Technicians who run hot-cathode ion gauges on vacuum chambers need a cable from the gauge to its rack controller. It carries filament supply, grid bias, safety earth and the collector's signal, which can be a few picoamperes. They fit it by hand in tight places, power off, and remove it for bake-outs. The gauge gives off 15 W, or 40 W while degassing. Its metal case can burn fingers, but must still lose its heat to room air. The case has to be earthed before any pin connects.

The maker assembles cables and connectors by hand at a bench. New tooling must pay for itself within two years. Factory cost should stay under 150 euros.

| Need | Target or limit |
|---|---|
| Volume | 3,000 a year |
| Cable route | at least 5.5 m |
| Filament circuit | 4 A, loop at most 0.3 ohm |
| Grid | +180 V, 565 V while degassing |
| Mass | at most 1.2 kg |
| Space | 65 mm circle round the gauge, except where the cable leaves; behind the gauge's rim 40 mm once a panel is closed, 160 mm while fitting |
| Touch protection | first 90 mm of case from the rim, against a 12 mm test finger; the gauge's flange starts at 120 mm |
| Gauge end | 0 to 120 °C, casings V-0 |
| Push-on force | at most 50 N |
| Abuse | 100 N pull on cable or touch protection, 5 N m twist |
| Gauge skirt | tube 41.3 x 1.25 mm, 25 mm deep; inside key 2.8 wide, 2 high, running in from the rim; two opposite outside ears, 3 wide, at 140° and 320° (axes as for the pins), 44.5 over them, gauge-side faces 7 mm from the rim |
| Gauge pins | 1.57 mm, ending 10 mm inside the rim. Right-handed axes, z into the gauge, x toward the key: common (9, 0), filaments (3.5, ±3.5), grid (3.5, -10), collector (-12, 0), unused (-2, 0) and (3.5, 10) |
| Controller | standard circular plastic receptacle, shell 13, nine size 16 ways, one coaxial |

---

## What the numbers ask for

The route needs 5.5 m, so I cut the cable for about 6.1 m from plug to gauge and leave some slack. With 1 mm² filament cores the loop is 2 × 6.1 m × 0.0172 / 1 = 0.21 ohm cold, or about 0.24 ohm at 60 °C. Cores of 0.75 mm² give 0.28 ohm cold, which leaves almost nothing for contacts and warming. Cores of 2.5 mm² add 3 × 1.5 mm² × 6,100 mm × 0.0089 g/mm³ = 244 g of copper to a cable of about 1.0 kg, and break the mass limit.

At 10 mm per kilovolt, 565 V needs 5.7 mm of creepage. The collector is harder: 180 V across 10¹² ohm of insulation leaks 180 pA, far more than the smallest signal.

## Getting out sideways, and locking without turning the pins

| Question | Chosen | Alternative | Why it loses |
|---|---|---|---|
| Cable exit | right angle, inside a flat housing | straight back | an 8.6 mm cable bent at five diameters needs 43 mm, and only 40 exist |
| Lock | separate ring round a fixed insulator | turn the whole head | key and pins stop it turning |
| Grip | the guard turns the ring | wings on the ring | 8 mm wings on a 50 mm ring pass the 65 mm circle |
| Collector | coax, with a screen round its socket | plain core and socket | 180 pA of leakage |
| Cable anchor | blunt teeth between ribs | smooth clamp | at friction 0.15 it needs 100 / (2 × 0.15) = 330 N of lasting squeeze on FEP, which creeps |
| Controller plug | catalogue unit | own moulding | pays for tooling that a standard part makes needless |

The housing and cover are 25 mm deep together. The cable lies 11 mm behind the housing's front face, at right angles to the gauge.

## Five contacts that find their pins

The insulator is 38 mm across near its face, in a skirt bore of 38.8 mm. Its keyway meets the key at the skirt's rim, so the rotation is set before the pins arrive. Each power socket has a 4.2 mm body in a bore that is 4.8 mm at its step, and so floats 0.3 mm sideways. The step takes the pull; a sleeve on the backing plate takes the push.

Each socket has two tines, closed in to a 1.3 mm opening. A 1.57 mm pin moves each by 0.135 mm. With I = 0.051 mm⁴, that gives 3 × 130,000 × 0.051 × 0.135 / 9.5³ = 3.1 N per tine. A brass hood with a closed entry keeps the pin from bending them out.

The hoods stop 2.8 mm below the face. Creepage from grid to filament is therefore at least 2 × 2.8 + 6.5 - 5.3 = 6.8 mm. Behind, the solder cups end 3 mm inside the sleeves, which gives 2 × 3 + 6.5 - 3.2 = 9.3 mm.

The collector's socket touches only PTFE, a liner and a spacer. Round them stands a 9 mm brass tube soldered to the coax braid, so leakage from the grid goes to earth. Braid and cable screen are earthed at the controller only, which avoids a loop.

## Earth first

A beryllium copper fork lies behind the keyway, one finger each side of the key. Its crests are 21 mm ahead of the housing's face. The pins reach the hoods, which are live too, only when the skirt's rim is at 27.2 - 10 = 17.2 mm, so the case is earthed about 4 mm earlier. The earth lead is 56 mm long but has only about 9 mm to span. That leaves it some 47 mm of slack, about twice as much as any other lead, so a pull loads it last.

## A ring that locks in 45 degrees

Two ramped lugs run behind the gauge's ears and pull the rim onto a silicone gasket. The ears pass a 0.3 mm hump and rest on a flat land, where the 4 mm gasket is squeezed by 0.6 mm. The gasket seals nothing: it is the bayonet's spring, and four pads on the ring rub on it as a brake.

Two 15 degree pegs on the housing work in 60 degree gaps in the ring's lip, which leaves 45 degrees of turn. At 5 N m each peg takes 5,000 / (2 × 20.6) = 121 N over 20 mm², or 6 MPa in shear.

## Fingers out, heat out

The guard is 54.4 mm across and 104 mm long, with fourteen slanted slots about 4.8 mm wide. Four spring tabs snap over the ring's lugs. Two keys carry the twist, so the tabs don't.

## Holding a slippery jacket

The saddle's three teeth press 0.7 mm into the jacket between four ribs in the housing. They catch about 20 mm² of it, so 100 N gives 5 MPa. The saddle's ears stand 0.5 mm off their bosses, so the screws press on the jacket and not on the plastic.

## What each piece is made of

Three thousand a year points to moulds. Price decides the split of plastics: polycarbonate for the four large pieces, glass-filled PPS only where contacts or the clamp need stiffness when hot.

| Pieces | Material | Process | What it asks of the shape |
|---|---|---|---|
| Housing, cover, lock ring, guard | PC V0 | injection moulding | even walls, draft, side holes along the slides |
| Insulator, backing plate, saddle | PPS-GF40 | injection moulding | coring from behind, drafted bores |
| Sockets | beryllium copper, gold plated | turning, slitting | body as largest diameter |
| Hoods | brass C260, gold flashed | turning | bores from both ends |
| Collector screen | brass C260 | cut tube | one section |
| Collector liner; spacer | PTFE | turned; cut tube | lead-in for the press fit; one section |
| Earth spring | beryllium copper, gold plated | laser cutting, forming | inside bends of two thicknesses |
| Bushing | EPDM | rubber moulding | parting at its collar |
| Gasket | silicone | cut tube | one section |
| Labels | polyester film | die cutting | simple outlines |

Cable, earth receptacle, plug with its contacts and clamp, tapping screws and ties are bought.

## Wiring before closing

1. Thread bushing and clamp shell on the cable, and backing plate and spacer on the leads. Solder the sockets on the bench, with their hoods on.
2. Terminate the plug's pins and latch them in.
3. Press the liner into the screen, slide it over the collector's socket and solder the braid.
4. Join insulator, earth spring, lock ring and housing. Bring them over the contacts, then fix the plate with three screws and push on the earth lead.
5. Push the gasket home. Lay in the cable with its bushing, screw down the saddle, then hook on and screw the cover.
6. Close the plug's clamp, snap on the guard, add labels and ties, and test.

## Against the brief

| Target | Verdict |
|---|---|
| 3,000 a year | the moulds suit it; not shown for the bench until the minutes per cable are timed |
| Route 5.5 m | met, about 6.1 m |
| 4 A, 0.3 ohm | met by calculation, 0.24 ohm warm, plus contacts |
| 565 V | creepage met in the head, 6.8 mm; plug rated 600 V; withstand to be tested |
| Picoampere signal | leakage to be tested |
| Mass 1.2 kg | met, about 1.0 kg |
| 65 mm circle | met, 54.8 mm with the label; only the tail of housing and cover passes it, 53 mm from the axis, where the cable leaves |
| 40 mm behind the rim | met, 33.3 mm; fitting takes about 138 mm of the 160 |
| Touch protection | met: covers 104 mm, slots 4.8 mm, open end 3.6 mm round the case |
| 120 °C | to be tested, with 40 W inside the guard; how much heat its slots and open end let out to the room has yet to be worked out. Polycarbonate has little margin there: if guard or ring runs hotter, it needs a more heat-resistant plastic |
| V-0 casings | PC grade chosen for it; its data sheet must confirm V-0 at about 1 mm, the guard's wall behind its keyways |
| Push-on 50 N | to be tested; estimate up to 38 N, if all five pins arrive together |
| 100 N on cable | to be tested at both ends, and hot, since FEP softens; the plug's clamp is still a smooth one, and must get teeth like the saddle's |
| 100 N on guard | to be tested; about 5 MPa on each lug |
| 5 N m twist | to be tested hot; about 27 MPa on the guard's keys |
| Earth first | met at the gauge, by about 4 mm, if the plug is already in the controller; its earth pin is no longer than the rest, so the warning label must call for that order |
| Mating with gauge and controller | met: 38 mm face in a 38.8 mm bore, 3 mm keyway on a 2.8 mm key; catalogue plug, shell 13 with nine ways |
| Tooling paid back in two years | not costed: eight moulds over 6,000 cables |
| 150 euros | not costed; served by the catalogue plug, and by PPS only where needed |

Some spots are tight. Inside the head the coax lies on an estimated 7.5 mm radius, where 9 mm is usual; it doesn't move in use. This stays open: I must reroute the lead at 9 mm, or ask the cable's maker whether a fixed bend may be tighter. Only 1.45 mm of plastic separates the nearest bores at the back. The warning label bridges the last 3 mm of one tab slit.

design.py (build123d, millimetres) builds the pieces and their assembly, and ends with product, the parts list, where each made piece names the folder of its shop programs. Its other words: bodies: what moves as one, the first standing still; joins: how the copies of a body hold; joints: a tree, each at 0 in the pose drawn; after: joints that move first; holds_by: the pair that keeps a setting, or hand, or load; flexible: thin and springy; stops: copies that meet at the end of a range; cables: drawn only; order: each copy with the way it comes from, and how far; show: about six seconds of the product at work; along: threaded on before the wire is fixed; part_of: the larger machine; in_place: wound, tied or threaded where it sits; yearly: how many are made in a year; spec: the ratings, loads, sizes and flows of such a product; harnesses: wires and cables with their ends, holds and runs, cut to length. Part 1 of 2:

FILE: design.py
from math import acos, cos, degrees, radians, sin, tan

from build123d import *


WALL, PLAY = 2, 0.2
DRAFT, FINE_DRAFT = 1, 0.5
CABLE_D = 8.6
SCREW_D, SCREW_L, PILOT_D, CLEAR_D, BOSS_D = 2.9, 13, 2.5, 3.2, 6

# Head: z runs from the housing's front face toward the gauge, x toward the cable
HEAD_R, HEAD_DEPTH, TAIL_CORNER, TAIL_END = 25.5, 23, 47, 53
BULKHEAD_X = 42
RIBS, RIB_PITCH, RIB_Y, RIB_T = 4, 4, -8, 1.2
CABLE_Y, CABLE_Z = 6.5, -11
BUSH_D, BUSH_X, BUSH_L = 11, 35, 16
COLLAR_D, COLLAR_AT = 14, 2.5  # the bushing's collar behind the bulkhead
JACKET_X, BITE, BITE_PITCH, TAKE_UP = 21, 0.7, 3.4, 0.5  # the saddle's blunt teeth press the bare jacket in between the cradle's ribs
SADDLE_X, SADDLE_Z, SADDLE_T, SADDLE_W, SADDLE_L, SADDLE_PITCH, EAR_T = 29, -12.5, 3.5, 11, 25, 17, 4
EAR_CORNER = 4  # the ears' corners clear the cover's screw lug wherever the jacket sets the saddle
SADDLE_SCREWS = [(SADDLE_X, CABLE_Y + s * SADDLE_PITCH / 2) for s in (1, -1)]
NOTCH_X, NOTCH_W, NOTCH_H = 36, 6, 2.5
HOOK_X, HOOK_W, HOOK_T, HOOK_L, HOOK_H, BARB = -22.8, 6, 1.5, 13, 3, 1.3
COVER_SCREW_L, COVER_SCREW_Y, COVER_SCREW_Z, COVER_LUG_L = 9.5, 19.5, -19.5, 8
COVER_SCREWS = [(s * COVER_SCREW_Y, COVER_SCREW_Z) for s in (1, -1)]
LIP_T, LIP_H = 1.2, 3
OPENING_ALONG, OPENING_ACROSS = (34, 12), (6.6, 27)

# Insulator and sockets mate with the gauge's base: 0.062 inch pins in a skirt of 1 5/8 x 0.049 inch tube
FACE_D, FACE_Z, FACE_T, FACE_LEAD = 38, 30, 3, 1.2
ROW_X, ROW_NEAR, ROW_END = 3.5, 3.5, 10
POWER = {"COM": (9, 0), "FIL1": (ROW_X, ROW_NEAR), "FIL2": (ROW_X, -ROW_NEAR), "GRID": (ROW_X, -ROW_END)}
ION_X = -12
SOCKETS = {**POWER, "ION": (ION_X, 0)}
BORES = [*POWER.values(), (-2, 0), (ROW_X, ROW_END)]
HOLES = [*BORES, SOCKETS["ION"]]
HOLE_D, LEAD_IN, WELL_D, WELL_DEPTH = 3.7, 0.8, 7.5, 1.8
KEY_W, KEY_X, KEY_FLARE = 3, 17, 0.4
MARKS = [(-9, 8.5, 7), (12.5, 8.5, 5)]  # ejector marks: x, y to each side, diameter
FLANGE_D, FLANGE_Z, FLANGE_T, NECK_D, HOLLOW_D = 41.4, 2.4, 2.5, 37, 33.6
TOWER_W, FACE_SCREW_R, FACE_SCREW_AT, FACE_PILOT_D = 7.6, 13.5, (120, -120, 28), 2.6
PLATE_D, SLEEVE_D, SLEEVE_BORE = 37, 4.8, 3
NOSE_D, NOSE_L, BODY_D, BODY_L, BODY_Z, TAIL_L, FLOAT = 2.4, 12, 4.2, 9, 5, 6, 0.3
BORE_D, BORE_L, CUP_L, VENT_D, MOUTH, SLIT_W, SLIT_L, TINE_SET = 1.7, 10.5, 5, 0.8, 0.2, 0.6, 9.5, 0.2
STEP_Z, VENT_Z, MOUTH_L = BODY_Z + BODY_L + PLAY, CUP_L - TAIL_L - VENT_D, MOUTH / tan(radians(30))
HOOD_D, HOOD_BORE, HOOD_L, HOOD_LEAD = 3.1, 2.47, 13.2, 0.45
SEAT_D, SEAT_L = 2.5, 2  # the hood is pressed on behind the tines
SCREEN_D, SCREEN_T, LINER_D, LINER_LEAD, SPACER_D = 9, 0.5, 8.08, 0.3, 7.9  # the liner is pressed into the screen
SCREEN_L, SPACER_L = FACE_Z - FACE_T + WALL - PLAY, BODY_Z + WALL
GASKET_D, GASKET_T, GASKET_L = 42, 2.2, 4  # 40 Shore A; it springs the bayonet and brakes the lock ring, and seals nothing
LEAF_T, LEAF_W, LEAF_R, FORK_W, FORK_Z, FOOT_W, POCKET_X = 0.8, 8.4, 1.6, 3.6, 8, 11, 14.6  # earth spring
LEAF_X, LEAF_RISE, LEAF_SLOPE, LEAF_ANGLE, LEAF_TIP, TIP_ANGLE = 15.05, 6, 16, 17, 5.2, 22
BLADE_W, BLADE_Z, DETENT_D, DETENT_AT = 4.8, -11, 1.4, 3.2  # its tail is a 4.8 x 0.8 quick-connect tab, IEC 61210

# Lock ring and guard: x through the bayonet lugs
RING_AT, LOCK_TURN = 108, 45
RING_D, RING_BORE, RING_L, BAND_L = 50, 45, 18, 9
TEETH, TOOTH_H = 84, 0.8
BAYONET_BORE, BAYONET_ARC, BAYONET_LEAD = 42.6, 40, 0.8
RAMP = [(12, 16.4), (-1, 15), (-2, 15.3), (-12, 15.3)]  # y, z: the gauge's ears ride down it, over a hump and onto a flat land
PADS, PAD_D = 4, 2.4
GAP_ARC = 60  # the lip's gaps take the stop pegs
LUG_AT, LUG_W, LUG_Z, LUG_L, LUG_H = 35, 5, 13, 3.5, 1.65
LUG_Y = RING_D / 2 * sin(radians(LUG_AT))
GUARD_D, GUARD_L, GUARD_Z = 54.4, 104, BAND_L + PLAY
SLOTS, SLOT_PITCH, SLOT_W, SLOT_L, SLOT_SLANT, SLOT_Y, SLOT_Z = 7, 11, 4.6, 20, 25, -7, 63.5
TAB_ARC, TAB_L, TAB_SLIT, TAB_TIP = 30, 16, 1, 1.3  # the slits run on under the label
DOG_W, DOG_L, DOG_H = 4, 5, 1  # two keys take the locking twist past the tabs
LABEL_AT, LABEL_ARC, LABEL_Z, LABEL_L, LABEL_CORNER, FILM = -77, 66, 22, 87, 3, 0.2

# Plug: z from the clamp's end to the front. A circular plastic connector of shell 13 with nine size 16 cavities
PLUG_L, PLUG_D, PLUG_NOSE_D, THREAD_D, THREAD_Z = 66, 20, 17.5, 19.05, 28  # 3/4-20 UNEF
SHELL_D, SHELL_L, SHELL_CONE, SHELL_NECK = 22.5, 35.6, 24, 14
COUPLING_D, COUPLING_Z, COUPLING_L, GRIP_RIBS = 26, 50, 13.5, 8
CLAMP_L, CLAMP_H, CLAMP_PITCH, CLAMP_GAP = 8, 6.8, 15, 0.6
PLUG_BORE, WEB_Z, WEB_T, CAVITY_D, THROAT_D, THROAT_Z, THROAT_L = 15.4, 37, 19, 3.1, 2.3, 49, 2.5
PIN_PITCH, PIN_D, PIN_Z, BARREL_D, LANCE_D, JACKET_Z = 4, 1.57, 41, 2.6, 3, 11
# The two cavities beside GRID stay empty
PINS = {"COM": (1, -1), "FIL1": (-1, 1), "FIL2": (0, 1), "GRID": (-1, -1), "PE": (0, 0), "SCREEN": (1, 0), "ION": (1, 1)}

# Coil: each row is a turn, with (radius, height) every 30 degrees from COIL_START
COIL_START, COIL_STEP = 232, 30
FRONT_TIE_AT, REAR_TIE_AT = 292, 52
COIL = [
    [(132.5, 34), (152, 23.5), (154, 14.5), (155.5, 14.5), (159, 15.5), (154, 23), (143.5, 22.5), (149, 22.5), (159, 16.5), (161, 8.5), (163.5, 4.5), (163, 5.5)],
    [(159, 5), (156, 4.5), (149.5, 7), (151.5, 5), (152.5, 4.5), (148.5, 4.5), (143.5, 7), (145.5, 5.5), (146, 4.5), (144, 4.5), (146, 4.5), (149, 4.5)],
    [(148, 4.5), (143.5, 5), (140.5, 7), (140.5, 5.5), (141, 6), (141, 10.5), (139, 14.5), (141, 13.5), (138.5, 10.5), (135, 6), (136.5, 7), (141.5, 12.5)],
    [(143, 11.5), (135.5, 11), (136, 14.5), (133.5, 14), (130, 11.5), (130.5, 7.5), (134.5, 7), (131, 5.5), (126, 5), (122.5, 5), (123, 4.5), (127, 6)],
    [(129, 12), (132.5, 19), (140.5, 22), (140, 21.5), (142.5, 22), (135, 19.5), (130, 14.5), (132.5, 15), (130, 14), (129.5, 12.5), (129.5, 11), (134, 12.5)],
    [(136, 17), (142, 22), (149.5, 22), (149.5, 21.5), (151, 23), (145, 23), (134.5, 22), (138.5, 22), (142.5, 19.5), (150, 13.5), (155.5, 6), (155, 11.5)],
    [(154, 11), (149.5, 12), (145, 14.5), (146.5, 13), (147, 14), (154.5, 12.5), (148, 14.5)],
]
BUNDLE_PITCH, BUNDLE_Z = CABLE_D + 0.1, 14.5
CORD_D, BEAD_D, BEAD_PITCH = 1.8, 2.8, 6.3
STRAP_W, STRAP_T = 4.8, 1.2
STRAP_TAIL = [(29, 0, 0), (52, 4, 2), (87, 4, 1), (111, 2, -7), (131, -2, -16), (155, -6, -25)]
FLAG_L, FLAG_W, FLAG_WRAP, FLAG_FOLD, GLUE = 18, 50, 290, 1, 0.05
FLAG_R = CABLE_D / 2 + GLUE
FLAG_ON = (2, 1)  # turn, step

# Places
HEAD = Pos(-86, 11, 49) * Rot(Z=-12.5) * Rot(Y=-9) * Rot(X=2) * Plane((0, 0, 0), (0, -1, 0), (-1, 0, 0)).location
RING = HEAD * Rot(Z=RING_AT)
PLUG = Pos(30, 163.5, 11.5) * Rot(Z=-24) * Rot(Y=2.5) * Rot(X=25) * Plane((0, 0, 0), (0, -1, 0), (-1, 0, 0)).location
FRONT_TIE = Rot(Z=FRONT_TIE_AT) * Pos(145, 0, BUNDLE_Z) * Rot(X=90)
REAR_TIE = Rot(Z=REAR_TIE_AT) * Pos(139, 0, BUNDLE_Z) * Rot(X=90)
FLAG = Pos(5, -153.5, 5.6) * Rot(Z=277) * Rot(Y=10) * Rot(X=90)
ON_BASE = (Align.CENTER, Align.CENTER, Align.MIN)


def lean(height, angle=FINE_DRAFT):
    return height * tan(radians(angle))


def polar(radius, angle):
    return radius * cos(radians(angle)), radius * sin(radians(angle))


FACE_SCREWS = [polar(FACE_SCREW_R, at) for at in FACE_SCREW_AT]
SPIGOTS = FACE_SCREWS[:2]


def turned(*profile):
    """A solid of revolution about z from (radius, z) corners."""
    with BuildPart() as solid:
        with BuildSketch(Plane.XZ):
            Polygon(*profile, align=None)
        revolve(axis=Axis.Z)
    return solid.part


def tube(outside, bore, length):
    with BuildPart() as solid:
        Cylinder(outside / 2, length, align=ON_BASE)
        Hole(bore / 2)
    return solid.part


def sectors(inner, outer, arc, at=0, count=2):
    """Evenly spaced sectors of a ring, the first centred on the angle at."""
    with BuildSketch() as sketch:
        with PolarLocations(0, count, at):
            Polygon((0, 0), polar(2 * outer, -arc / 2), polar(2 * outer, arc / 2), align=None)
        Circle(outer, mode=Mode.INTERSECT)
        Circle(inner, mode=Mode.SUBTRACT)
    return sketch.sketch


def head_outline(inset=0):
    """The head's D shape; with an inset, what lies behind the bulkhead."""
    r, corner = HEAD_R - inset, BULKHEAD_X - inset if inset else TAIL_CORNER
    with BuildSketch() as sketch:
        with BuildLine():
            ThreePointArc((0, r), (-r, 0), (0, -r))
            Line((0, -r), (corner, -r))
            if inset:
                Line((corner, -r), (corner, r))
            else:
                ThreePointArc((corner, -r), (TAIL_END, 0), (corner, r))
            Line((corner, r), (0, r))
        make_face()
        fillet(sketch.vertices().group_by(Axis.X)[-1], 1)
    return sketch.sketch


def cable_slot(inset=0):
    """The U in the bulkhead, in y and z."""
    r, deep = BUSH_D / 2 - inset, HEAD_DEPTH + CABLE_Z
    with BuildSketch() as sketch:
        with Locations((CABLE_Y, CABLE_Z)):
            Circle(r)
            Polygon((-r, 0), (-r - lean(deep, 3), -deep), (r + lean(deep, 3), -deep), (r, 0), align=None)
    return sketch.sketch


def housing_room():
    """Wiring room, mouth, the cable slot between them, and a pry notch in each side of the rim."""
    with BuildPart() as room:
        with BuildSketch(Plane.XY.offset(-HEAD_DEPTH)):
            add(head_outline(WALL))
            with Locations((BULKHEAD_X, 0)):
                Rectangle(16, 2 * (HEAD_R - WALL), align=(Align.MIN, Align.CENTER))
        extrude(amount=HEAD_DEPTH - WALL, taper=DRAFT)
        fillet(room.edges().group_by(Axis.Z)[-1], 0.5)
        with BuildSketch(Plane.YZ.offset(BULKHEAD_X - WALL / 2)):
            add(cable_slot())
        extrude(amount=WALL, both=True)
        with BuildSketch(Plane.XY.offset(-HEAD_DEPTH)), Locations((NOTCH_X, 0)):
            Rectangle(NOTCH_W, 2 * (HEAD_R + 1))
        extrude(amount=NOTCH_H, taper=3)
    return room.part


def hook_window(reach=HEAD_R + 1):
    with BuildPart() as window:
        with BuildSketch(Plane.YZ.offset(HOOK_X)), Locations((0, HOOK_L + HOOK_H / 2 - HEAD_DEPTH)):
            Rectangle(HOOK_W + 2 * PLAY, HOOK_H + 2 * PLAY)
        extrude(amount=-reach - HOOK_X, taper=-FINE_DRAFT)
    return window.part


def cover_screw_holes(reach=TAIL_END):
    with BuildPart() as holes:
        for d, amount in ((CLEAR_D, -WALL), (BOSS_D, reach - BULKHEAD_X)):
            with BuildSketch(Plane.YZ.offset(BULKHEAD_X - PLAY)), Locations(COVER_SCREWS):
                Circle(d / 2)
            extrude(amount=amount)
    return holes.part


def make_housing():
    floor = Plane.XY.offset(-WALL)
    with BuildPart() as housing:
        with BuildSketch(Plane.XY.offset(-HEAD_DEPTH)):
            add(head_outline())
        extrude(amount=HEAD_DEPTH, taper=DRAFT)
        fillet(housing.edges().group_by(Axis.Z)[-1], 0.6)
        add(housing_room(), mode=Mode.SUBTRACT)
        # The cover hooks into the round end and is screwed through the bulkhead
        add([hook_window(), cover_screw_holes()], mode=Mode.SUBTRACT)
        # Ribs in the mouth
        with BuildSketch(floor):
            with Locations((BULKHEAD_X + 1, RIB_Y)), GridLocations(0, RIB_PITCH, 1, RIBS):
                Rectangle(2 * WALL, RIB_T + lean(HEAD_DEPTH))
        extrude(amount=-(HEAD_DEPTH - WALL - 1), taper=FINE_DRAFT)
        # Cable cradle and its screw bosses, tied to the bulkhead
        with BuildSketch(floor), Locations((SADDLE_X, CABLE_Y)):
            with GridLocations(BITE_PITCH, 0, 4, 1):
                Rectangle(RIB_T, SADDLE_PITCH + RIB_T)
            with Locations((-1.5 * BITE_PITCH, 0)), GridLocations(0, SADDLE_PITCH, 1, 2):
                Rectangle(BULKHEAD_X - WALL / 2 - SADDLE_X + 1.5 * BITE_PITCH, RIB_T, align=(Align.MIN, Align.CENTER))
        extrude(amount=CABLE_Z + WALL + 1, taper=FINE_DRAFT)
        with Locations((SADDLE_X, CABLE_Y, CABLE_Z)):
            Cylinder(CABLE_D / 2, 4 * BITE_PITCH, rotation=(0, 90, 0), mode=Mode.SUBTRACT)
        with BuildSketch(floor), Locations(SADDLE_SCREWS):
            Circle(BOSS_D / 2 + PLAY)
        extrude(amount=SADDLE_Z + TAKE_UP + WALL, taper=FINE_DRAFT)
        with BuildSketch(Plane.XY.offset(SADDLE_Z + TAKE_UP)), Locations(SADDLE_SCREWS):
            Circle(PILOT_D / 2)
        extrude(amount=-SADDLE_Z - TAKE_UP - WALL, taper=FINE_DRAFT, mode=Mode.SUBTRACT)
        # Opening for the contacts, and holes for the insulator's screws and spigots
        with BuildSketch() as opening:
            Rectangle(*OPENING_ALONG)
            with Locations((ROW_X, 0)):
                Rectangle(*OPENING_ACROSS)
            fillet(opening.vertices(), 1.5)
            with Locations(FACE_SCREWS):
                Circle(CLEAR_D / 2)
            with Locations(SPIGOTS):
                Circle((BOSS_D + PLAY) / 2)
        extrude(amount=-WALL, mode=Mode.SUBTRACT)
        # Stop pegs of the lock ring
        with BuildSketch():
            add(sectors(NECK_D / 2 + PLAY, RING_BORE / 2, GAP_ARC - LOCK_TURN, RING_AT + LOCK_TURN / 2))
        extrude(amount=FLANGE_Z - PLAY, taper=DRAFT)
    return housing.part


def make_cover():
    inside = Plane.XY.offset(-HEAD_DEPTH)
    catch, top = HOOK_L - HEAD_DEPTH, HOOK_L + HOOK_H - HEAD_DEPTH
    with BuildPart() as hook:
        with BuildSketch(Plane.XZ):
            Polygon((HOOK_X, -HEAD_DEPTH), (HOOK_X + HOOK_T + 0.6, -HEAD_DEPTH), (HOOK_X + HOOK_T, 1 - HEAD_DEPTH), (HOOK_X + 1.1, top),
                    (HOOK_X, top), (HOOK_X - BARB, catch + 0.6), (HOOK_X - BARB, catch), (HOOK_X, catch), align=None)
        extrude(amount=HOOK_W, both=True)
        with BuildSketch(inside):
            Rectangle(2 * HEAD_R, HOOK_W)
        extrude(amount=HEAD_DEPTH, taper=FINE_DRAFT, mode=Mode.INTERSECT)
    with BuildPart() as cover:
        with BuildSketch(inside):
            add(head_outline())
        extrude(amount=-WALL, taper=DRAFT)
        fillet(cover.edges().group_by(Axis.Z)[0], 0.8)
        # Locating lip, cut away beside the hook
        with BuildSketch(inside):
            add(head_outline(WALL + PLAY))
            add(head_outline(WALL + PLAY + LIP_T), mode=Mode.SUBTRACT)
            with Locations((HOOK_X, 0)):
                Rectangle(HOOK_W, HOOK_W + 2 * WALL, mode=Mode.SUBTRACT)
        extrude(amount=LIP_H, taper=DRAFT)
        # Screw lugs against the bulkhead, and the hook
        with BuildSketch(inside), Locations([(BULKHEAD_X - WALL, y) for y, _ in COVER_SCREWS]):
            Rectangle(COVER_LUG_L, BOSS_D, align=(Align.MAX, Align.CENTER))
        extrude(amount=HEAD_DEPTH + COVER_SCREW_Z + BOSS_D / 2, taper=DRAFT)
        fillet(cover.edges().group_by(Axis.Z)[-1].sort_by(SortBy.LENGTH)[-4:], 2.5)
        with BuildSketch(Plane.YZ.offset(BULKHEAD_X - WALL)), Locations(COVER_SCREWS):
            Circle(PILOT_D / 2)
        extrude(amount=-COVER_LUG_L, taper=FINE_DRAFT, mode=Mode.SUBTRACT)
        add(hook.part)
        # Tongue that shuts the cable slot
        with BuildSketch(inside), Locations((BULKHEAD_X - WALL / 2 - 0.4, CABLE_Y)):
            Rectangle(WALL, BUSH_D + 2)
        tongue = extrude(amount=HEAD_DEPTH + CABLE_Z - 3, taper=DRAFT, mode=Mode.PRIVATE)
        with BuildSketch(Plane.YZ.offset(BULKHEAD_X)):
            add(cable_slot(PLAY))
            with Locations((CABLE_Y, CABLE_Z)):
                Circle(BUSH_D / 2, mode=Mode.SUBTRACT)
        add(tongue & extrude(amount=-2 * WALL, mode=Mode.PRIVATE))
    return cover.part


def make_saddle():
    # Cable saddle, about the cable's axis; its ears stand off the bosses, so the screws' whole force bears on the jacket
    ears, r = SADDLE_Z - CABLE_Z, CABLE_D / 2
    with BuildPart() as saddle:
        with BuildSketch(Plane.YZ):
            Circle(r + SADDLE_T)
            with Locations((0, ears - EAR_T / 2)):
                Rectangle(SADDLE_L + WALL, EAR_T)
            Circle(r + PLAY, mode=Mode.SUBTRACT)
        extrude(amount=SADDLE_W, both=True)
        with BuildSketch(), Locations((0, BITE - r)), GridLocations(BITE_PITCH, 0, 3, 1):
            Trapezoid(1.6, 1, 65, align=(Align.CENTER, Align.MAX))
        revolve(axis=Axis.X)
        with BuildSketch(Plane.XY.offset(ears)) as outline:
            Rectangle(SADDLE_W, SADDLE_L)
            chamfer(outline.vertices(), EAR_CORNER)
        extrude(amount=-(r + SADDLE_T), taper=DRAFT, mode=Mode.INTERSECT)
        with GridLocations(0, SADDLE_PITCH, 1, 2):
            Hole(CLEAR_D / 2)
    return saddle.part


def make_bushing():
    bore, r, collar = CABLE_D / 2, BUSH_D / 2, COLLAR_D / 2
    return turned((bore, 0), (r, 0), (r, COLLAR_AT), (collar, COLLAR_AT), (collar, COLLAR_AT + WALL), (r, COLLAR_AT + WALL), (r, BUSH_L), (bore, BUSH_L))


def insulator_body():
    r, neck, flange, top = FACE_D / 2, NECK_D / 2, FLANGE_D / 2, FLANGE_Z + FLANGE_T
    return turned((0, 0), (neck, 0), (neck, FLANGE_Z), (flange, FLANGE_Z), (flange - lean(FLANGE_T, DRAFT), top), (r + lean(FACE_Z - top), top),
                  (r, FACE_Z - WALL), (r - FACE_LEAD, FACE_Z), (0, FACE_Z))


def insulator_room():
    # The hollow round the contacts' walls and the screw bosses, the bores in them, and the earth spring's pocket
    deep = FACE_Z - FACE_T
    with BuildPart() as room:
        with BuildSketch():
            Circle(HOLLOW_D / 2)
        extrude(amount=deep, taper=FINE_DRAFT)
        with BuildSketch(Plane.XY.offset(deep)):
            Rectangle(FACE_D, TOWER_W)
            with Locations((ROW_X, 0)):
                SlotCenterToCenter(2 * ROW_END, TOWER_W, rotation=90)
                Rectangle(POCKET_X - ROW_X, BOSS_D, align=Align.MIN)
            with Locations((POCKET_X - 1.5, 0)):
                Rectangle(FACE_D / 4, LEAF_W + 2 * WALL, align=(Align.MIN, Align.CENTER))
        extrude(amount=-deep, taper=FINE_DRAFT, mode=Mode.SUBTRACT)
        with BuildSketch(Plane.XY.offset(deep)):
            with Locations((ION_X, 0)):
                Circle(SCREEN_D / 2 + WALL)
            with Locations([Rot(Z=at) * Pos(X=FACE_SCREW_R + WALL) for at in FACE_SCREW_AT]):
                SlotCenterToCenter(2 * WALL, BOSS_D + 3 * PLAY)
        extrude(amount=-deep, taper=FINE_DRAFT, mode=Mode.SUBTRACT)
        with BuildSketch(), Locations(BORES):
            Circle(BODY_D / 2 + FLOAT + lean(STEP_Z))
        extrude(amount=STEP_Z, taper=FINE_DRAFT)
        with BuildSketch():
            with Locations(FACE_SCREWS):
                Circle(FACE_PILOT_D / 2)
            with Locations((ION_X, 0)):
                Circle((SCREEN_D + PLAY) / 2 + lean(deep))
            with Locations((POCKET_X, 0)):
                Rectangle(FACE_D / 4, LEAF_W + 2 * (PLAY + lean(deep)), align=(Align.MIN, Align.CENTER))
        extrude(amount=deep, taper=FINE_DRAFT)
        add(insulator_body(), mode=Mode.INTERSECT)
        with Locations([(x, y, -WALL * ((x, y) in SPIGOTS)) for x, y in FACE_SCREWS]):
            Cone(CLEAR_D / 2, PILOT_D / 2, WALL + 0.5, align=ON_BASE)
    return room.part


def make_insulator():
    key, flare = KEY_W / 2, KEY_W / 2 + KEY_FLARE
    with BuildPart() as insulator:
        add(insulator_body())
        # Spigots that place it in the housing
        with BuildSketch(), Locations(SPIGOTS):
            Circle(BOSS_D / 2)
        extrude(amount=PLAY - WALL, taper=DRAFT)
        add(insulator_room(), mode=Mode.SUBTRACT)
        # Keyway, flared at its mouth
        with BuildSketch(Plane.YZ.offset(KEY_X)), Locations((0, FACE_Z)):
            Polygon((-key, -FACE_T), (key, -FACE_T), (key, -1), (flare, 0), (-flare, 0), (-key, -1), align=None)
        extrude(amount=FACE_T, mode=Mode.SUBTRACT)
        # Pin holes with their lead-ins, the collector's well and the ejector marks
        with Locations([(x, y, STEP_Z) for x, y in HOLES]):
            Cone(HOLE_D / 2, HOLE_D / 2 + lean(FACE_Z - STEP_Z, DRAFT), FACE_Z - STEP_Z, align=ON_BASE, mode=Mode.SUBTRACT)
        with Locations(Plane.XY.offset(FACE_Z)):
            with Locations([(x, y, -LEAD_IN) for x, y in HOLES]):
                Cone(HOLE_D / 2, HOLE_D / 2 + LEAD_IN, LEAD_IN, align=ON_BASE, mode=Mode.SUBTRACT)
            with Locations((ION_X, 0, -WELL_DEPTH)):
                Cone(WELL_D / 2 - LEAD_IN, WELL_D / 2, WELL_DEPTH, align=ON_BASE, mode=Mode.SUBTRACT)
            for x, y, d in MARKS:
                with Locations((x, y), (x, -y)):
                    Hole(d / 2, 0.15)
    return insulator.part


def make_backing_plate():
    # Threaded on the leads; its sleeves hold the power sockets deep in their bores, for over 9 mm of creepage
    with BuildPart() as plate:
        with BuildSketch():
            Circle(PLATE_D / 2)
        extrude(amount=WALL, taper=DRAFT)
        with BuildSketch(Plane.XY.offset(WALL)), Locations(*POWER.values()):
            Circle(SLEEVE_D / 2)
        extrude(amount=SPACER_L, taper=FINE_DRAFT)
        with BuildSketch(), Locations(*POWER.values()):
            Circle(SLEEVE_BORE / 2 + lean(WALL + SPACER_L))
        extrude(amount=WALL + SPACER_L, taper=FINE_DRAFT, mode=Mode.SUBTRACT)
        # Screw holes, and slots for the coax with its braid and for the earth tab
        with BuildSketch():
            with Locations(FACE_SCREWS):
                Circle(CLEAR_D / 2)
            with Locations((ION_X + SCREEN_D / 4, 0)):
                SlotCenterToCenter(SCREEN_D / 2, CLEAR_D)
            with Locations((LEAF_X - PLAY / 2, 0)):
                Rectangle(LEAF_T + 0.3, BLADE_W + 2 * PLAY)
        extrude(amount=WALL, mode=Mode.SUBTRACT)
    return plate.part


def make_socket(closed=TINE_SET):
    """Two tines, each closed in at its tip, spread over a 0.062 inch (1.57) feedthrough pin; the tail is a vented solder cup."""
    tip, r, bore, point = BODY_L + NOSE_L, NOSE_D / 2, BORE_D / 2, 0.3 * BORE_D
    root, tine = tip - SLIT_L, Vector(0, -closed, SLIT_L)
    with BuildPart() as socket:
        with BuildSketch(Plane.XY.offset(root)):
            Circle(r)
            Circle(bore, mode=Mode.SUBTRACT)
            split(bisect_by=Plane.ZX.offset(SLIT_W / 2))
        extrude(amount=tine.length, dir=tine.normalized())
        with Locations((0, -closed, tip)):
            Cone(bore - MOUTH, bore + 3 * MOUTH, 4 * MOUTH_L, mode=Mode.SUBTRACT)
        mirror(about=Plane.XZ)
        add(turned((0, CUP_L - TAIL_L + point), (bore, CUP_L - TAIL_L), (bore, -TAIL_L), (r, -TAIL_L), (r, 0), (BODY_D / 2, 0),
                   (BODY_D / 2, BODY_L), (SEAT_D / 2, BODY_L), (SEAT_D / 2, BODY_L + SEAT_L), (r, root), (bore, root), (bore, tip - BORE_L),
                   (0, tip - BORE_L - point)))
        with Locations(Plane((0, 0, VENT_Z), z_dir=(0, 1, 0))):
            Cylinder(VENT_D / 2, NOSE_D, align=ON_BASE, mode=Mode.SUBTRACT)
    return socket.part


def make_socket_hood():
    """A closed entry over the tines: it centres the pin, and keeps them from being bent out."""
    r, bore, entry, deep = HOOD_D / 2, HOOD_BORE / 2, BORE_D / 2, NOSE_L + PLAY
    return turned((bore, 0), (r, 0), (r, HOOD_L), (entry + HOOD_LEAD, HOOD_L), (entry, HOOD_L - HOOD_LEAD), (entry, deep + 0.6 * (bore - entry)), (bore, deep))


def make_collector_screen():
    # Carries the coax's braid on round the collector's socket, and takes leakage from the grid to earth
    return tube(SCREEN_D, SCREEN_D - 2 * SCREEN_T, SCREEN_L)


def make_collector_liner():
    # Insulates the collector's socket from its screen
    with BuildPart() as liner:
        add(tube(LINER_D, HOLE_D, SCREEN_L - SPACER_L))
        chamfer(liner.faces().sort_by(Axis.Z)[0].outer_wire().edges(), LINER_LEAD)
        Cylinder(BODY_D / 2 + FLOAT, STEP_Z - BODY_Z, align=ON_BASE, mode=Mode.SUBTRACT)
    return liner.part


def make_collector_spacer():
    # Stands behind the collector's socket, which so touches only PTFE
    return tube(SPACER_D, SLEEVE_BORE, SPACER_L)


def leaf_path():
    """Corners of the earth spring's middle line in x and z: tab, root, crest, tip."""
    crest = Vector(LEAF_X, LEAF_RISE) + polar(LEAF_SLOPE, 90 - LEAF_ANGLE)
    return [Vector(LEAF_X, BLADE_Z), Vector(LEAF_X, LEAF_RISE), crest, crest + polar(LEAF_TIP, 90 + TIP_ANGLE)]


def make_earth_spring():
    # The bore of the gauge's skirt presses two fingers in by 1 mm, one each side of its key; the foot lies between insulator and plate
    with BuildPart() as spring:
        with BuildSketch(Plane.XZ):
            with BuildLine():
                FilletPolyline(*leaf_path(), radius=LEAF_R + LEAF_T / 2)
            trace(line_width=LEAF_T)
        extrude(amount=FOOT_W, both=True)
        with BuildSketch(Plane.YZ):
            for wide, z, high in ((BLADE_W, BLADE_Z, -BLADE_Z), (FOOT_W, -WALL, WALL - PLAY), (LEAF_W, -WALL, FACE_Z)):
                with Locations((0, z + high / 2)):
                    Rectangle(wide, high)
            with Locations((0, FORK_Z + FACE_Z / 2)):
                SlotOverall(FACE_Z, FORK_W, rotation=90, mode=Mode.SUBTRACT)
            with Locations((0, BLADE_Z + DETENT_AT)):
                Circle(DETENT_D / 2, mode=Mode.SUBTRACT)
        extrude(amount=FACE_D, mode=Mode.INTERSECT)
    return spring.part


def ring_room():
    # The lip's bore and gaps, and the room behind the ramps of the bayonet lugs
    with BuildPart() as room:
        with BuildSketch():
            add(sectors(NECK_D / 2 - 1, RING_BORE / 2 + 0.35, GAP_ARC, count=1))
        extrude(amount=RING_L, taper=0.7)
        with BuildSketch(Plane.YZ):
            Polygon(*RAMP, (RAMP[-1][0], 0), (RAMP[0][0], 0), align=None)
        extrude(amount=RING_D, mode=Mode.INTERSECT)
        add(room.part, rotation=(0, 0, 180))
        with BuildSketch():
            Circle(NECK_D / 2 + 0.25)
        extrude(amount=FLANGE_Z - PLAY)
    return room.part


def make_lock_ring():
    r, lip, bore = RING_D / 2, FLANGE_Z - PLAY, RING_BORE / 2
    with BuildPart() as lugs:
        add(turned((r - 1, LUG_Z), (r + LUG_H, LUG_Z), (r + LUG_H, LUG_Z + LUG_L / 2), (r + 0.6, LUG_Z + LUG_L), (r - 1, LUG_Z + LUG_L)))
        with BuildSketch():
            add(sectors(bore, r + WALL, 2 * degrees(acos((LUG_Y - LUG_W / 2) / r)), 90))
            Rectangle(GUARD_D, 2 * LUG_Y + LUG_W, mode=Mode.INTERSECT)
        extrude(amount=RING_L, mode=Mode.INTERSECT)
    with BuildPart() as ring:
        # Serrated grip
        with BuildSketch(Plane.XY.offset(BAND_L)):
            Polygon(*[polar(r + high, (k + along) * 360 / TEETH) for k in range(TEETH)
                      for along, high in ((-0.4, 0.1), (-0.12, TOOTH_H), (0.12, TOOTH_H), (0.4, 0.1))], align=None)
        extrude(amount=PLAY - BAND_L, taper=FINE_DRAFT)
        # Seat, lugs and keys for the guard
        add(turned((0, BAND_L), (r, BAND_L), (r, RING_L - 0.5), (r - 0.5, RING_L), (0, RING_L)))
        add(lugs.part)
        with BuildSketch(Plane.XY.offset(BAND_L)):
            Rectangle(DOG_W, RING_D + 2 * DOG_H)
        extrude(amount=DOG_L, taper=DRAFT)
        # The bore leaves two bayonet lugs standing
        with BuildSketch(Plane.XY.offset(RING_L)):
            Circle(bore + lean(RING_L - lip))
            add(sectors(BAYONET_BORE / 2, r, BAYONET_ARC), mode=Mode.SUBTRACT)
        extrude(amount=lip - RING_L, taper=FINE_DRAFT, mode=Mode.SUBTRACT)
        add(ring_room(), mode=Mode.SUBTRACT)
        with Locations((0, 0, RING_L - BAYONET_LEAD)):
            Cone(BAYONET_BORE / 2 - BAYONET_LEAD, BAYONET_BORE / 2 + BAYONET_LEAD, 2 * BAYONET_LEAD, mode=Mode.SUBTRACT)
        # Brake pads that press 0.5 into the stretched gasket
        top = FLANGE_Z + FLANGE_T + GASKET_L
        with PolarLocations(FLANGE_D / 2 + PLAY + PAD_D / 2, PADS, 180 / PADS):
            add(turned((0, lip), (PAD_D / 2, lip), (PAD_D / 2 - lean(top - lip), top), (0.6, top + 1.5), (0, top + 1.5)))
    return ring.part


def guard_room():
    """The guard's bore with its keyways, and its four spring tabs: each thins toward its tip, between round-ended slits."""
    r, slit, end = RING_D / 2 + PLAY, TAB_SLIT / 2, TAB_L - TAB_SLIT / 2
    with BuildPart() as room:
        add(turned((0, GUARD_Z), (GUARD_D / 2 - TAB_TIP, GUARD_Z), (r - PLAY, GUARD_Z + TAB_L), (0, GUARD_Z + TAB_L)))
        with BuildSketch():
            add([sectors(r - WALL, GUARD_D, TAB_ARC, side * LUG_AT) for side in (1, -1)])
        extrude(amount=GUARD_L, mode=Mode.INTERSECT)
        with BuildSketch(Plane.XY.offset(GUARD_Z)):
            Circle(r)
        extrude(amount=GUARD_L, taper=FINE_DRAFT)
        with BuildSketch(Plane.XY.offset(GUARD_Z)):
            Rectangle(DOG_W + PLAY, RING_D + 2 * DOG_H + 0.3)
        extrude(amount=DOG_L + PLAY, taper=DRAFT)
        for at in (half + side * LUG_AT + edge * TAB_ARC / 2 for half in (0, 180) for side in (1, -1) for edge in (1, -1)):
            with BuildSketch(Plane((*polar(r - 1, at), GUARD_Z), polar(1, at + 90), polar(1, at))):
                Polygon((-slit - lean(end), 0), (slit + lean(end), 0), (slit, end), (-slit, end), align=None)
                with Locations((0, end)):
                    Circle(slit)
            extrude(amount=2 * WALL)
    return room.part


def make_guard():
    with BuildPart() as guard:
        with BuildSketch(Plane.XY.offset(GUARD_Z)):
            Circle(GUARD_D / 2)
        extrude(amount=GUARD_L)
        fillet(guard.edges().sort_by(Axis.Z)[-1], 1)
        add(guard_room(), mode=Mode.SUBTRACT)
        # Vent slots and the tabs' windows
        for side in (Plane.YZ, Plane.YZ.rotated((0, 0, 180))):
            with BuildSketch(side.offset(RING_D / 4)):
                with Locations((SLOT_Y, SLOT_Z)), GridLocations(0, SLOT_PITCH, 1, SLOTS):
                    SlotOverall(SLOT_L, SLOT_W, rotation=-SLOT_SLANT)
                with Locations((0, LUG_Z + (LUG_L + PLAY) / 2)), GridLocations(2 * LUG_Y, 0, 2, 1):
                    Rectangle(LUG_W + 2 * PLAY, LUG_L + PLAY)
            extrude(amount=RING_D / 3, taper=-FINE_DRAFT, mode=Mode.SUBTRACT)
    return guard.part


def make_warning_label():
    r = GUARD_D / 2
    with BuildPart() as label:
        with BuildSketch():
            add(sectors(r, r + FILM, LABEL_ARC, count=1))
        extrude(amount=LABEL_L)
        fillet(label.edges().sort_by(SortBy.LENGTH)[:4], LABEL_CORNER)
    return label.part


def flag_path():
    """Corners of one end of the flag's middle line: where it leaves the jacket, its fold and its tip."""
    at, y = 180 - FLAG_WRAP / 2, (FILM + GLUE) / 2
    leaves = Vector(polar(FLAG_R + FILM / 2, at))
    return [leaves, Vector(leaves.X + (leaves.Y - y) * tan(radians(at)), y), Vector(FLAG_L, y)]


def make_flag_label():
    """Stuck round the jacket, its two ends stuck face to face."""
    with BuildPart() as flag:
        with BuildLine() as path:
            FilletPolyline(*flag_path(), radius=FLAG_FOLD + FILM / 2)
            mirror(about=Plane.XZ)
            CenterArc((0, 0), FLAG_R + FILM / 2, 180 - FLAG_WRAP / 2, FLAG_WRAP)
        with BuildSketch(Plane(path.wire() @ 0, (0, 0, 1), path.wire() % 0)):
            Rectangle(FLAG_W, FILM)
        sweep(path=path.wire())
    return flag.part


def make_gasket():
    return tube(GASKET_D, GASKET_D - 2 * GASKET_T, GASKET_L)


def make_screw(length=SCREW_L):
    r = SCREW_D / 2
    with BuildPart() as screw:
        add(turned((0, -length), (0.3, -length), (r, 2.3 - length), (r, 0), (2.75, 0), (2.75, 1.4), (1.8, 2.4), (0, 2.4)))
        with Locations((0, 0, 2.4)):
            Box(3, 0.7, 2.6, mode=Mode.SUBTRACT)
            Box(0.7, 3, 2.6, mode=Mode.SUBTRACT)
    return screw.part


def make_plug_body():
    r, nose, bore, shoulder = PLUG_D / 2, PLUG_NOSE_D / 2, PLUG_BORE / 2, COUPLING_Z + WALL + PLAY
    with BuildPart() as body:
        add(turned((0, WEB_Z), (bore, WEB_Z), (bore, THREAD_Z), (THREAD_D / 2, THREAD_Z), (THREAD_D / 2, SHELL_L), (r, SHELL_L),
                   (r, COUPLING_Z - 2), (r + 0.7, COUPLING_Z - PLAY), (r, COUPLING_Z - PLAY), (r, shoulder), (r + 1, shoulder),
                   (r + 1, shoulder + WALL), (nose, shoulder + WALL), (nose, PLUG_L), (bore, PLUG_L), (bore, WEB_Z + WEB_T), (0, WEB_Z + WEB_T)))
        # Key, and a walled cavity for each contact with the throat that it latches in
        with Locations((0, nose, shoulder)):
            Box(2, 1.6, PLUG_L - shoulder, align=ON_BASE)
        with GridLocations(PIN_PITCH, PIN_PITCH, 3, 3):
            Hole(CAVITY_D / 2, PLUG_L)
            add(Pos(Z=THROAT_Z) * tube(CAVITY_D + PLAY, THROAT_D, THROAT_L))
    return body.part


def make_coupling_ring():
    # Its inside thread is left plain
    r, lip, front = COUPLING_D / 2, PLUG_D / 2 + 0.15, COUPLING_Z + COUPLING_L
    with BuildPart() as ring:
        add(turned((lip, COUPLING_Z), (r - 1, COUPLING_Z), (r, COUPLING_Z + 1), (r, front), (lip + 1.1, front),
                   (lip + 1.1, COUPLING_Z + WALL), (lip, COUPLING_Z + WALL)))
        with BuildSketch(Plane.XY.offset(COUPLING_Z + 1)), PolarLocations(r, GRIP_RIBS):
            RectangleRounded(2, 2.4, 0.7)
        extrude(amount=COUPLING_L - 2)
    return ring.part


def make_plug_pin():
    # Size 16 pin; the latching lances are a cone, and the coax pin has the same outline
    r, lance, neck, front = BARREL_D / 2, LANCE_D / 2, THROAT_D / 2 - 0.05, THROAT_Z + THROAT_L
    return turned((0, PIN_Z), (r, PIN_Z), (r, THROAT_Z - 1), (lance, THROAT_Z - 1), (lance, THROAT_Z), (neck, THROAT_Z), (neck, front), (lance, front),
                  (PIN_D / 2, front + 2), (PIN_D / 2, PLUG_L - 3), (0.3, PLUG_L - 2), (0, PLUG_L - 2))


def clamp_jaw(hole_d):
    # One half of the plug's cable clamp; the screws shut the gap onto the jacket, which is drawn unsqueezed
    with BuildPart() as jaw:
        with BuildSketch(Plane.XZ.offset(-CLAMP_H)), Locations((0, CLAMP_L / 2)):
            SlotCenterToCenter(CLAMP_PITCH, CLAMP_L)
            with GridLocations(CLAMP_PITCH, 0, 2, 1):
                Circle(hole_d / 2, mode=Mode.SUBTRACT)
        extrude(amount=CLAMP_H - CLAMP_GAP / 2)
        Cylinder(CABLE_D / 2, CLAMP_L, align=ON_BASE, mode=Mode.SUBTRACT)
    return jaw.part


def make_clamp_insert():
    return clamp_jaw(CLEAR_D)


def make_clamp_shell():
    r, neck = SHELL_D / 2, SHELL_NECK / 2
    with BuildPart() as shell:
        add(turned((neck - WALL, CLAMP_L), (neck, CLAMP_L), (r - 0.7, SHELL_CONE), (r, SHELL_CONE), (r, SHELL_L), (THREAD_D / 2, SHELL_L),
                   (THREAD_D / 2, THREAD_Z - 1), (r - 2.5, SHELL_CONE)))
        with BuildSketch(Plane.XY.offset(SHELL_CONE)), PolarLocations(r, GRIP_RIBS):
            RectangleRounded(1.6, 1.8, 0.5)
        extrude(amount=SHELL_L - SHELL_CONE)
        add(clamp_jaw(PILOT_D), rotation=(0, 0, 180))
    return shell.part


def make_beaded_tie(eye_at, tip):
    """A loop round seven turns of cable, a keyhole eye at the angle eye_at, and the tail from there to tip."""
    reach = (CABLE_D + BEAD_D) / 2 - 0.1
    with BuildSketch() as bundle:
        RegularPolygon(BUNDLE_PITCH, 6)
        offset(amount=reach)
    loop = bundle.wire()
    eye = loop.closest_points(polar(2 * BUNDLE_PITCH, eye_at))[0]
    way = Vector(tip) - eye
    with BuildPart() as tie:
        with BuildSketch(Plane(loop @ 0, z_dir=loop % 0)):
            Circle(CORD_D / 2)
        sweep(path=loop)
        beads = round(loop.length / BEAD_PITCH)
        with Locations([p for k in range(beads) if ((p := loop @ ((k + 0.5) / beads)) - eye).length > 7]):
            Sphere(BEAD_D / 2)
        with BuildSketch(Plane(eye, (0, 0, 1), eye)) as paddle:
            Polygon((6, -3), (1.5, 9), (-1.5, 9), (-6, -3), align=None)
            fillet(paddle.vertices().group_by(Axis.Y)[0], 3.5)
        extrude(amount=1, both=True)
        with Locations(Plane(eye, z_dir=way)):
            Cylinder(CORD_D / 2, way.length, align=ON_BASE)
            with Locations([(0, 0, way.length - k * BEAD_PITCH) for k in range(int(way.length / BEAD_PITCH))]):
                Sphere(BEAD_D / 2)
    return tie.part


def make_flat_tie():
    r = RING_D / 2 + TOOTH_H
    with BuildPart() as tie:
        Cylinder(r + STRAP_T, STRAP_W)
        with Locations((r + 2.5, 0)):
            Box(5.5, 8, STRAP_W + 2.6)
        Hole(r)
        with BuildLine() as tail:
            Spline(*STRAP_TAIL)
        with BuildSketch(Plane(tail.line @ 0, (tail.line % 0).cross(Vector(0, 1, 0)), tail.line % 0)):
            Rectangle(STRAP_W, STRAP_T)
        sweep(path=tail.line)
        fillet(tie.edges().filter_by(lambda e: e.length < 1.5).sort_by(Axis.X)[-2:], 2)
    return tie.part

if __name__ == "__main__":
    socket, hood, pin = make_socket(), make_socket_hood(), make_plug_pin()
    screw, short_screw = make_screw(), make_screw(COVER_SCREW_L)
    assembly = Compound(children=[
        HEAD * make_housing(),  # Housing-1
        HEAD * make_cover(),  # Cover-1
        HEAD * make_insulator(),  # Insulator-1
        HEAD * Pos(Z=-2 * WALL) * make_backing_plate(),  # Backing plate-1
        *[HEAD * Pos(x, y, BODY_Z) * socket for x, y in SOCKETS.values()],  # Socket
        *[HEAD * Pos(x, y, BODY_Z + BODY_L) * hood for x, y in SOCKETS.values()],  # Socket hood
        HEAD * Pos(ION_X, 0, -WALL) * make_collector_screen(),  # Collector screen-1
        HEAD * Pos(ION_X, 0, -WALL) * make_collector_spacer(),  # Collector spacer-1
        HEAD * Pos(ION_X, 0, BODY_Z) * make_collector_liner(),  # Collector liner-1
        HEAD * make_earth_spring(),  # Earth spring-1
        HEAD * Pos(Z=FLANGE_Z + FLANGE_T) * make_gasket(),  # Gasket-1
        HEAD * Pos(BUSH_X, CABLE_Y, CABLE_Z) * Rot(Y=90) * make_bushing(),  # Bushing-1
        HEAD * Pos(SADDLE_X, CABLE_Y, CABLE_Z) * make_saddle(),  # Saddle-1
        *[HEAD * Pos(x, y, SADDLE_Z - EAR_T) * Rot(X=180) * screw for x, y in SADDLE_SCREWS],  # Saddle screw
        *[HEAD * Pos(x, y, -2 * WALL) * Rot(X=180) * screw for x, y in FACE_SCREWS],  # Insulator screw
        *[HEAD * Pos(BULKHEAD_X - PLAY, y, z) * Rot(Y=90) * short_screw for y, z in COVER_SCREWS],  # Cover screw
        RING * make_lock_ring(),  # Lock ring-1
        RING * make_guard(),  # Guard-1
        RING * Rot(Z=LABEL_AT) * Pos(Z=LABEL_Z) * make_warning_label(),  # Warning label-1
        PLUG * make_plug_body(),  # Plug body-1
        PLUG * make_coupling_ring(),  # Coupling ring-1
        *[PLUG * Pos(Vector(at) * PIN_PITCH) * pin for net, at in PINS.items() if net != "ION"],  # Plug pin
        PLUG * Pos(Vector(PINS["ION"]) * PIN_PITCH) * pin,  # Coax pin-1
        PLUG * make_clamp_shell(),  # Clamp shell-1
        PLUG * make_clamp_insert(),  # Clamp insert-1
        *[PLUG * Pos(s * CLAMP_PITCH / 2, CLAMP_H, CLAMP_L / 2) * Rot(X=-90) * screw for s in (1, -1)],  # Clamp screw
        FLAG * make_flag_label(),  # Flag label-1
        FRONT_TIE * make_beaded_tie(135, (-81, 25, 26)),  # Front beaded tie-1
        REAR_TIE * make_beaded_tie(190, (-98, 4, -25)),  # Rear beaded tie-1
        HEAD * Pos(Z=BAND_L / 2) * make_flat_tie(),  # Flat tie-1
    ])


def point(place, *xyz):
    return tuple((place * Pos(*xyz)).position)


def way(place, *xyz):
    return tuple((place * Pos(*xyz)).position - place.position)


def copies(name, count):
    return [f"{name}-{k + 1}" for k in range(count)]


FRONT, BACK, TAIL = way(HEAD, 0, 0, 1), way(HEAD, 0, 0, -1), way(HEAD, 1, 0, 0)
PLUG_FRONT, PLUG_BACK, PLUG_UP = way(PLUG, 0, 0, 1), way(PLUG, 0, 0, -1), way(PLUG, 0, 1, 0)
BLUE = "#22529f plastic"
PLUG_UNIT = "circular plastic connector plug, shell 13, 9 ways, 600 V"
CLAMP_UNIT = "cable clamp for circular plastic connector, shell 13"
PLUG_PINS = [*copies("Plug pin", len(PINS) - 1), "Coax pin-1"]
# Net: mm2, colour, amps
CORES = {"COM": (1, "black", 4), "FIL1": (1, "red", 4), "FIL2": (1, "orange", 4), "GRID": (0.5, "violet", 0.1), "PE": (1, "green-yellow", 0)}
# The collector's coax, and the bare drain of the overall screen; braid and drain are earthed at the controller only
COAX, DRAIN = {"ION": (0.06, "white", 0.001), "BRAID": (0.25, "bare", 0)}, {"SCREEN": (0.5, "bare", 0)}
COAX_LEAD = {"kind": "white FEP RG178 coax", "d": 1.8}
# The leads are long enough to wire the contacts outside their housings; PE has the most slack, and takes a pull last
HEAD_LEADS = {"gCOM": 40, "gFIL1": 40, "gFIL2": 42, "gGRID": 46, "fork": 50, "gPE": 56}
PLUG_LEADS = {f"c{net}": 34 if net == "PE" else 31.5 for net in PINS}
GRIP_X = SADDLE_X + 1.5 * BITE_PITCH
TIES = {FRONT_TIE_AT: "Front", REAR_TIE_AT: "Rear"}


def coil():
    """The cable's holds and its run from head to plug: every turn passes both beaded ties."""
    stations = [(point(HEAD, BUSH_X + BUSH_L - 1, CABLE_Y, CABLE_Z), "bushing", "Bushing-1")]
    for n, turn in enumerate(COIL, 1):
        for k, (r, z) in enumerate(turn):
            angle = (COIL_START + k * COIL_STEP) % 360
            at, tie = (*polar(r, angle), z), TIES.get(angle)
            if (n, k) == FLAG_ON:
                stations.append((point(FLAG, 0, 0, 0), "flag", "Flag label-1"))
            else:
                stations.append((at, f"{tie} {n}", f"{tie} beaded tie-1") if tie else (at, None, None))
    stations.append((point(PLUG, 0, 0, 1), "clamp", "Clamp insert-1"))
    path = Spline([at for at, *_ in stations], tangents=(TAIL, PLUG_FRONT), tangent_scalars=(1, 1))
    held = [(path.param_at_point(at), at, name, by) for at, name, by in stations if name]
    run = ["head", GRIP_X - JACKET_X, "saddle", BUSH_X + BUSH_L - 1 - GRIP_X, "bushing"]
    for (start, *_), (end, _, name, _) in zip(held, held[1:]):
        run += [round((end - start) * path.length, 1), *[tuple(path @ (start + (end - start) * k / 16)) for k in range(1, 16)], name]
    return {name: {"by": by, "at": at, "along": tuple(path % u)} for u, at, name, by in held}, [*run, JACKET_Z - 1, "plug"]


holds, trunk = coil()
holds["saddle"] = {"by": "Saddle-1", "at": point(HEAD, GRIP_X, CABLE_Y, CABLE_Z), "along": TAIL}
holds["flag"]["along"] = way(FLAG, 0, 0, -1)

product = {
    "name": "Ion gauge controller cable, 6.1 m",
    "yearly": 3000,
    "pieces": {
        "Housing": {"folder": "housing", "material": "PC V0", "finish": BLUE},
        "Cover": {"folder": "cover", "material": "PC V0", "finish": BLUE},
        "Lock ring": {"folder": "lock_ring", "material": "PC V0", "finish": BLUE},
        "Guard": {"folder": "guard", "material": "PC V0", "finish": BLUE},
        "Saddle": {"folder": "saddle", "material": "PPS-GF40", "finish": "black plastic"},
        "Insulator": {"folder": "insulator", "material": "PPS-GF40", "finish": "black plastic"},
        "Backing plate": {"folder": "backing_plate", "material": "PPS-GF40", "finish": "black plastic"},
        "Socket": {"folder": "socket", "material": "beryllium copper", "finish": "gold"},
        "Socket hood": {"folder": "socket_hood", "material": "brass C260", "finish": "gold"},
        "Collector screen": {"folder": "collector_screen", "material": "brass C260", "finish": "brass"},
        "Collector liner": {"folder": "collector_liner", "material": "PTFE", "finish": "white plastic"},
        "Collector spacer": {"folder": "collector_spacer", "material": "PTFE", "finish": "white plastic"},
        "Earth spring": {"folder": "earth_spring", "material": "beryllium copper", "finish": "gold", "flexible": True},  # mill-hardened strip
        "Bushing": {"folder": "bushing", "material": "rubber EPDM", "finish": "black rubber"},
        "Warning label": {"folder": "warning_label", "material": "polyester film", "finish": "white plastic"},
        "Flag label": {"folder": "flag_label", "material": "polyester film", "finish": "white plastic"},
        "Gasket": {"folder": "gasket", "material": "silicone", "finish": "#b8482a rubber"},
        **{f"{use} screw": {"bought": f"TAPPING {SCREW_D}x{SCREW_L}"} for use in ("Saddle", "Insulator", "Clamp")},
        "Cover screw": {"bought": f"TAPPING {SCREW_D}x{COVER_SCREW_L}"},
        "Plug body": {"bought": PLUG_UNIT, "material": "PA6-GF30 V0", "finish": "black plastic",
                      "threads": [{"male": True, "d": THREAD_D, "pitch": 1.27, "from": [0, 0, THREAD_Z], "to": [0, 0, SHELL_L]}]},
        "Coupling ring": {"bought": PLUG_UNIT, "material": "PA6-GF30 V0", "finish": "black plastic"},
        "Plug pin": {"bought": "size 16 pin contact, 13 A", "material": "brass C260", "finish": "gold"},
        "Coax pin": {"bought": "size 16 coaxial pin contact", "material": "brass C260", "finish": "gold"},
        "Clamp shell": {"bought": CLAMP_UNIT, "material": "PA6 V0", "finish": "black plastic",
                        "threads": [{"male": False, "d": THREAD_D, "pitch": 1.27, "from": [0, 0, SHELL_L], "to": [0, 0, THREAD_Z - 1]}]},
        "Clamp insert": {"bought": "insert of " + CLAMP_UNIT, "material": "PA6 V0", "finish": "black plastic"},
        "Front beaded tie": {"bought": "beaded cable tie", "material": "PA6", "finish": "#e4e2dc plastic"},
        "Rear beaded tie": {"bought": "beaded cable tie", "material": "PA6", "finish": "#e4e2dc plastic"},
        "Flat tie": {"bought": "cable tie 4.8 x 300", "material": "PA6", "finish": "#e4e2dc plastic"},
    },
    "bodies": {"cable": ["Housing-1"], "lock": ["Lock ring-1", "Guard-1", "Warning label-1", "Flat tie-1"], "coupling": ["Coupling ring-1"]},
    "joins": [["Cover-1", "Housing-1", "snap"], ["Guard-1", "Lock ring-1", "snap"], ["Warning label-1", "Guard-1", "glue"],
              ["Collector liner-1", "Collector screen-1", "press"],
              ["Flat tie-1", "Lock ring-1", "tie"],  # packing, held by its own ratchet and cut off before use
              ["Gasket-1", "Insulator-1", "press"],  # stretched on, and drawn unstretched
              *[[hood, socket, "press"] for hood, socket in zip(copies("Socket hood", len(SOCKETS)), copies("Socket", len(SOCKETS)))],
              *[[pin, "Plug body-1", "snap"] for pin in PLUG_PINS]],
    "joints": [
        {"name": "lock", "type": "hinge", "on": "cable", "moves": "lock", "at": point(HEAD, 0, 0, 1), "axis": FRONT, "range": [0, LOCK_TURN], "holds_by": ["Gasket-1", "Lock ring-1"]},
        {"name": "coupling", "type": "hinge", "on": "cable", "moves": "coupling", "at": point(PLUG, 0, 0, COUPLING_Z + 1), "axis": PLUG_FRONT},
    ],
    "stops": [{"joint": "lock", "at": at, "between": ["Lock ring-1", "Housing-1"]} for at in (0, LOCK_TURN)],
    "harnesses": [{
        "name": "Gauge cable", "after": "@screen",
        "ends": {
            **{f"g{net}": {"on": f"Socket-{k + 1}", "by": "solder", "at": point(HEAD, x, y, BODY_Z - TAIL_L), "out": BACK} for k, (net, (x, y)) in enumerate(SOCKETS.items())},
            "gBRAID": {"on": "Collector screen-1", "by": "solder", "at": point(HEAD, ION_X + SCREEN_D / 2 - SCREEN_T, 0, -WALL), "out": BACK},
            "gPE": {"on": "Earth spring-1", "by": "flag 4.8", "at": point(HEAD, LEAF_X, 0, BLADE_Z + DETENT_AT), "out": way(HEAD, 0, -1, 0), "after": "Insulator screw-1"},
            "fork": {"by": "strip", "at": point(HEAD, ION_X + SCREEN_D / 4, 0, -8), "along": FRONT},
            "head": {"by": "strip", "at": point(HEAD, JACKET_X, CABLE_Y, CABLE_Z), "along": TAIL},
            "plug": {"by": "strip", "at": point(PLUG, 0, 0, JACKET_Z), "along": PLUG_FRONT},
            **{f"c{net}": {"on": pin, "by": "solder", "at": point(PLUG, i * PIN_PITCH, j * PIN_PITCH, PIN_Z), "out": PLUG_BACK, "pitch": 0.7} for pin, (net, (i, j)) in zip(PLUG_PINS, PINS.items())},
        },
        "holds": holds,  # only saddle and clamp anchor the cable: the ties bundle its turns, and it carries the flag
        "runs": [trunk, ["fork", 6.5, "gION"], ["fork", 5.5, "gBRAID"],
                 *[["head", length, end] for end, length in HEAD_LEADS.items()], *[["plug", length, end] for end, length in PLUG_LEADS.items()]],
        "cables": [{"kind": "blue FEP 600 V 4x1+1x0.5 screened cable with drain and one RG178 coax", "d": CABLE_D, "from": "head", "to": "plug",
                    "cores": [[net, net, net, f"{colour} {size} mm2", amps] for net, (size, colour, amps) in (CORES | COAX | DRAIN).items()]},
                   {**COAX_LEAD, "from": "head", "to": "fork", "cores": [[net, net, net, colour, amps] for net, (_, colour, amps) in COAX.items()]},
                   {**COAX_LEAD, "from": "plug", "to": "cION", "cores": [[net, net, pin, colour, amps] for pin, (net, (_, colour, amps)) in zip("12", COAX.items())]}],
        "wires": [[net, f"{strip}.{net}", f"{end}{net}.1", f"{size} mm2 PTFE 600 V {colour}", amps]
                  for strip, end, cores in (("head", "g", CORES), ("fork", "g", COAX), ("plug", "c", CORES | DRAIN)) for net, (size, colour, amps) in cores.items()],
    }],
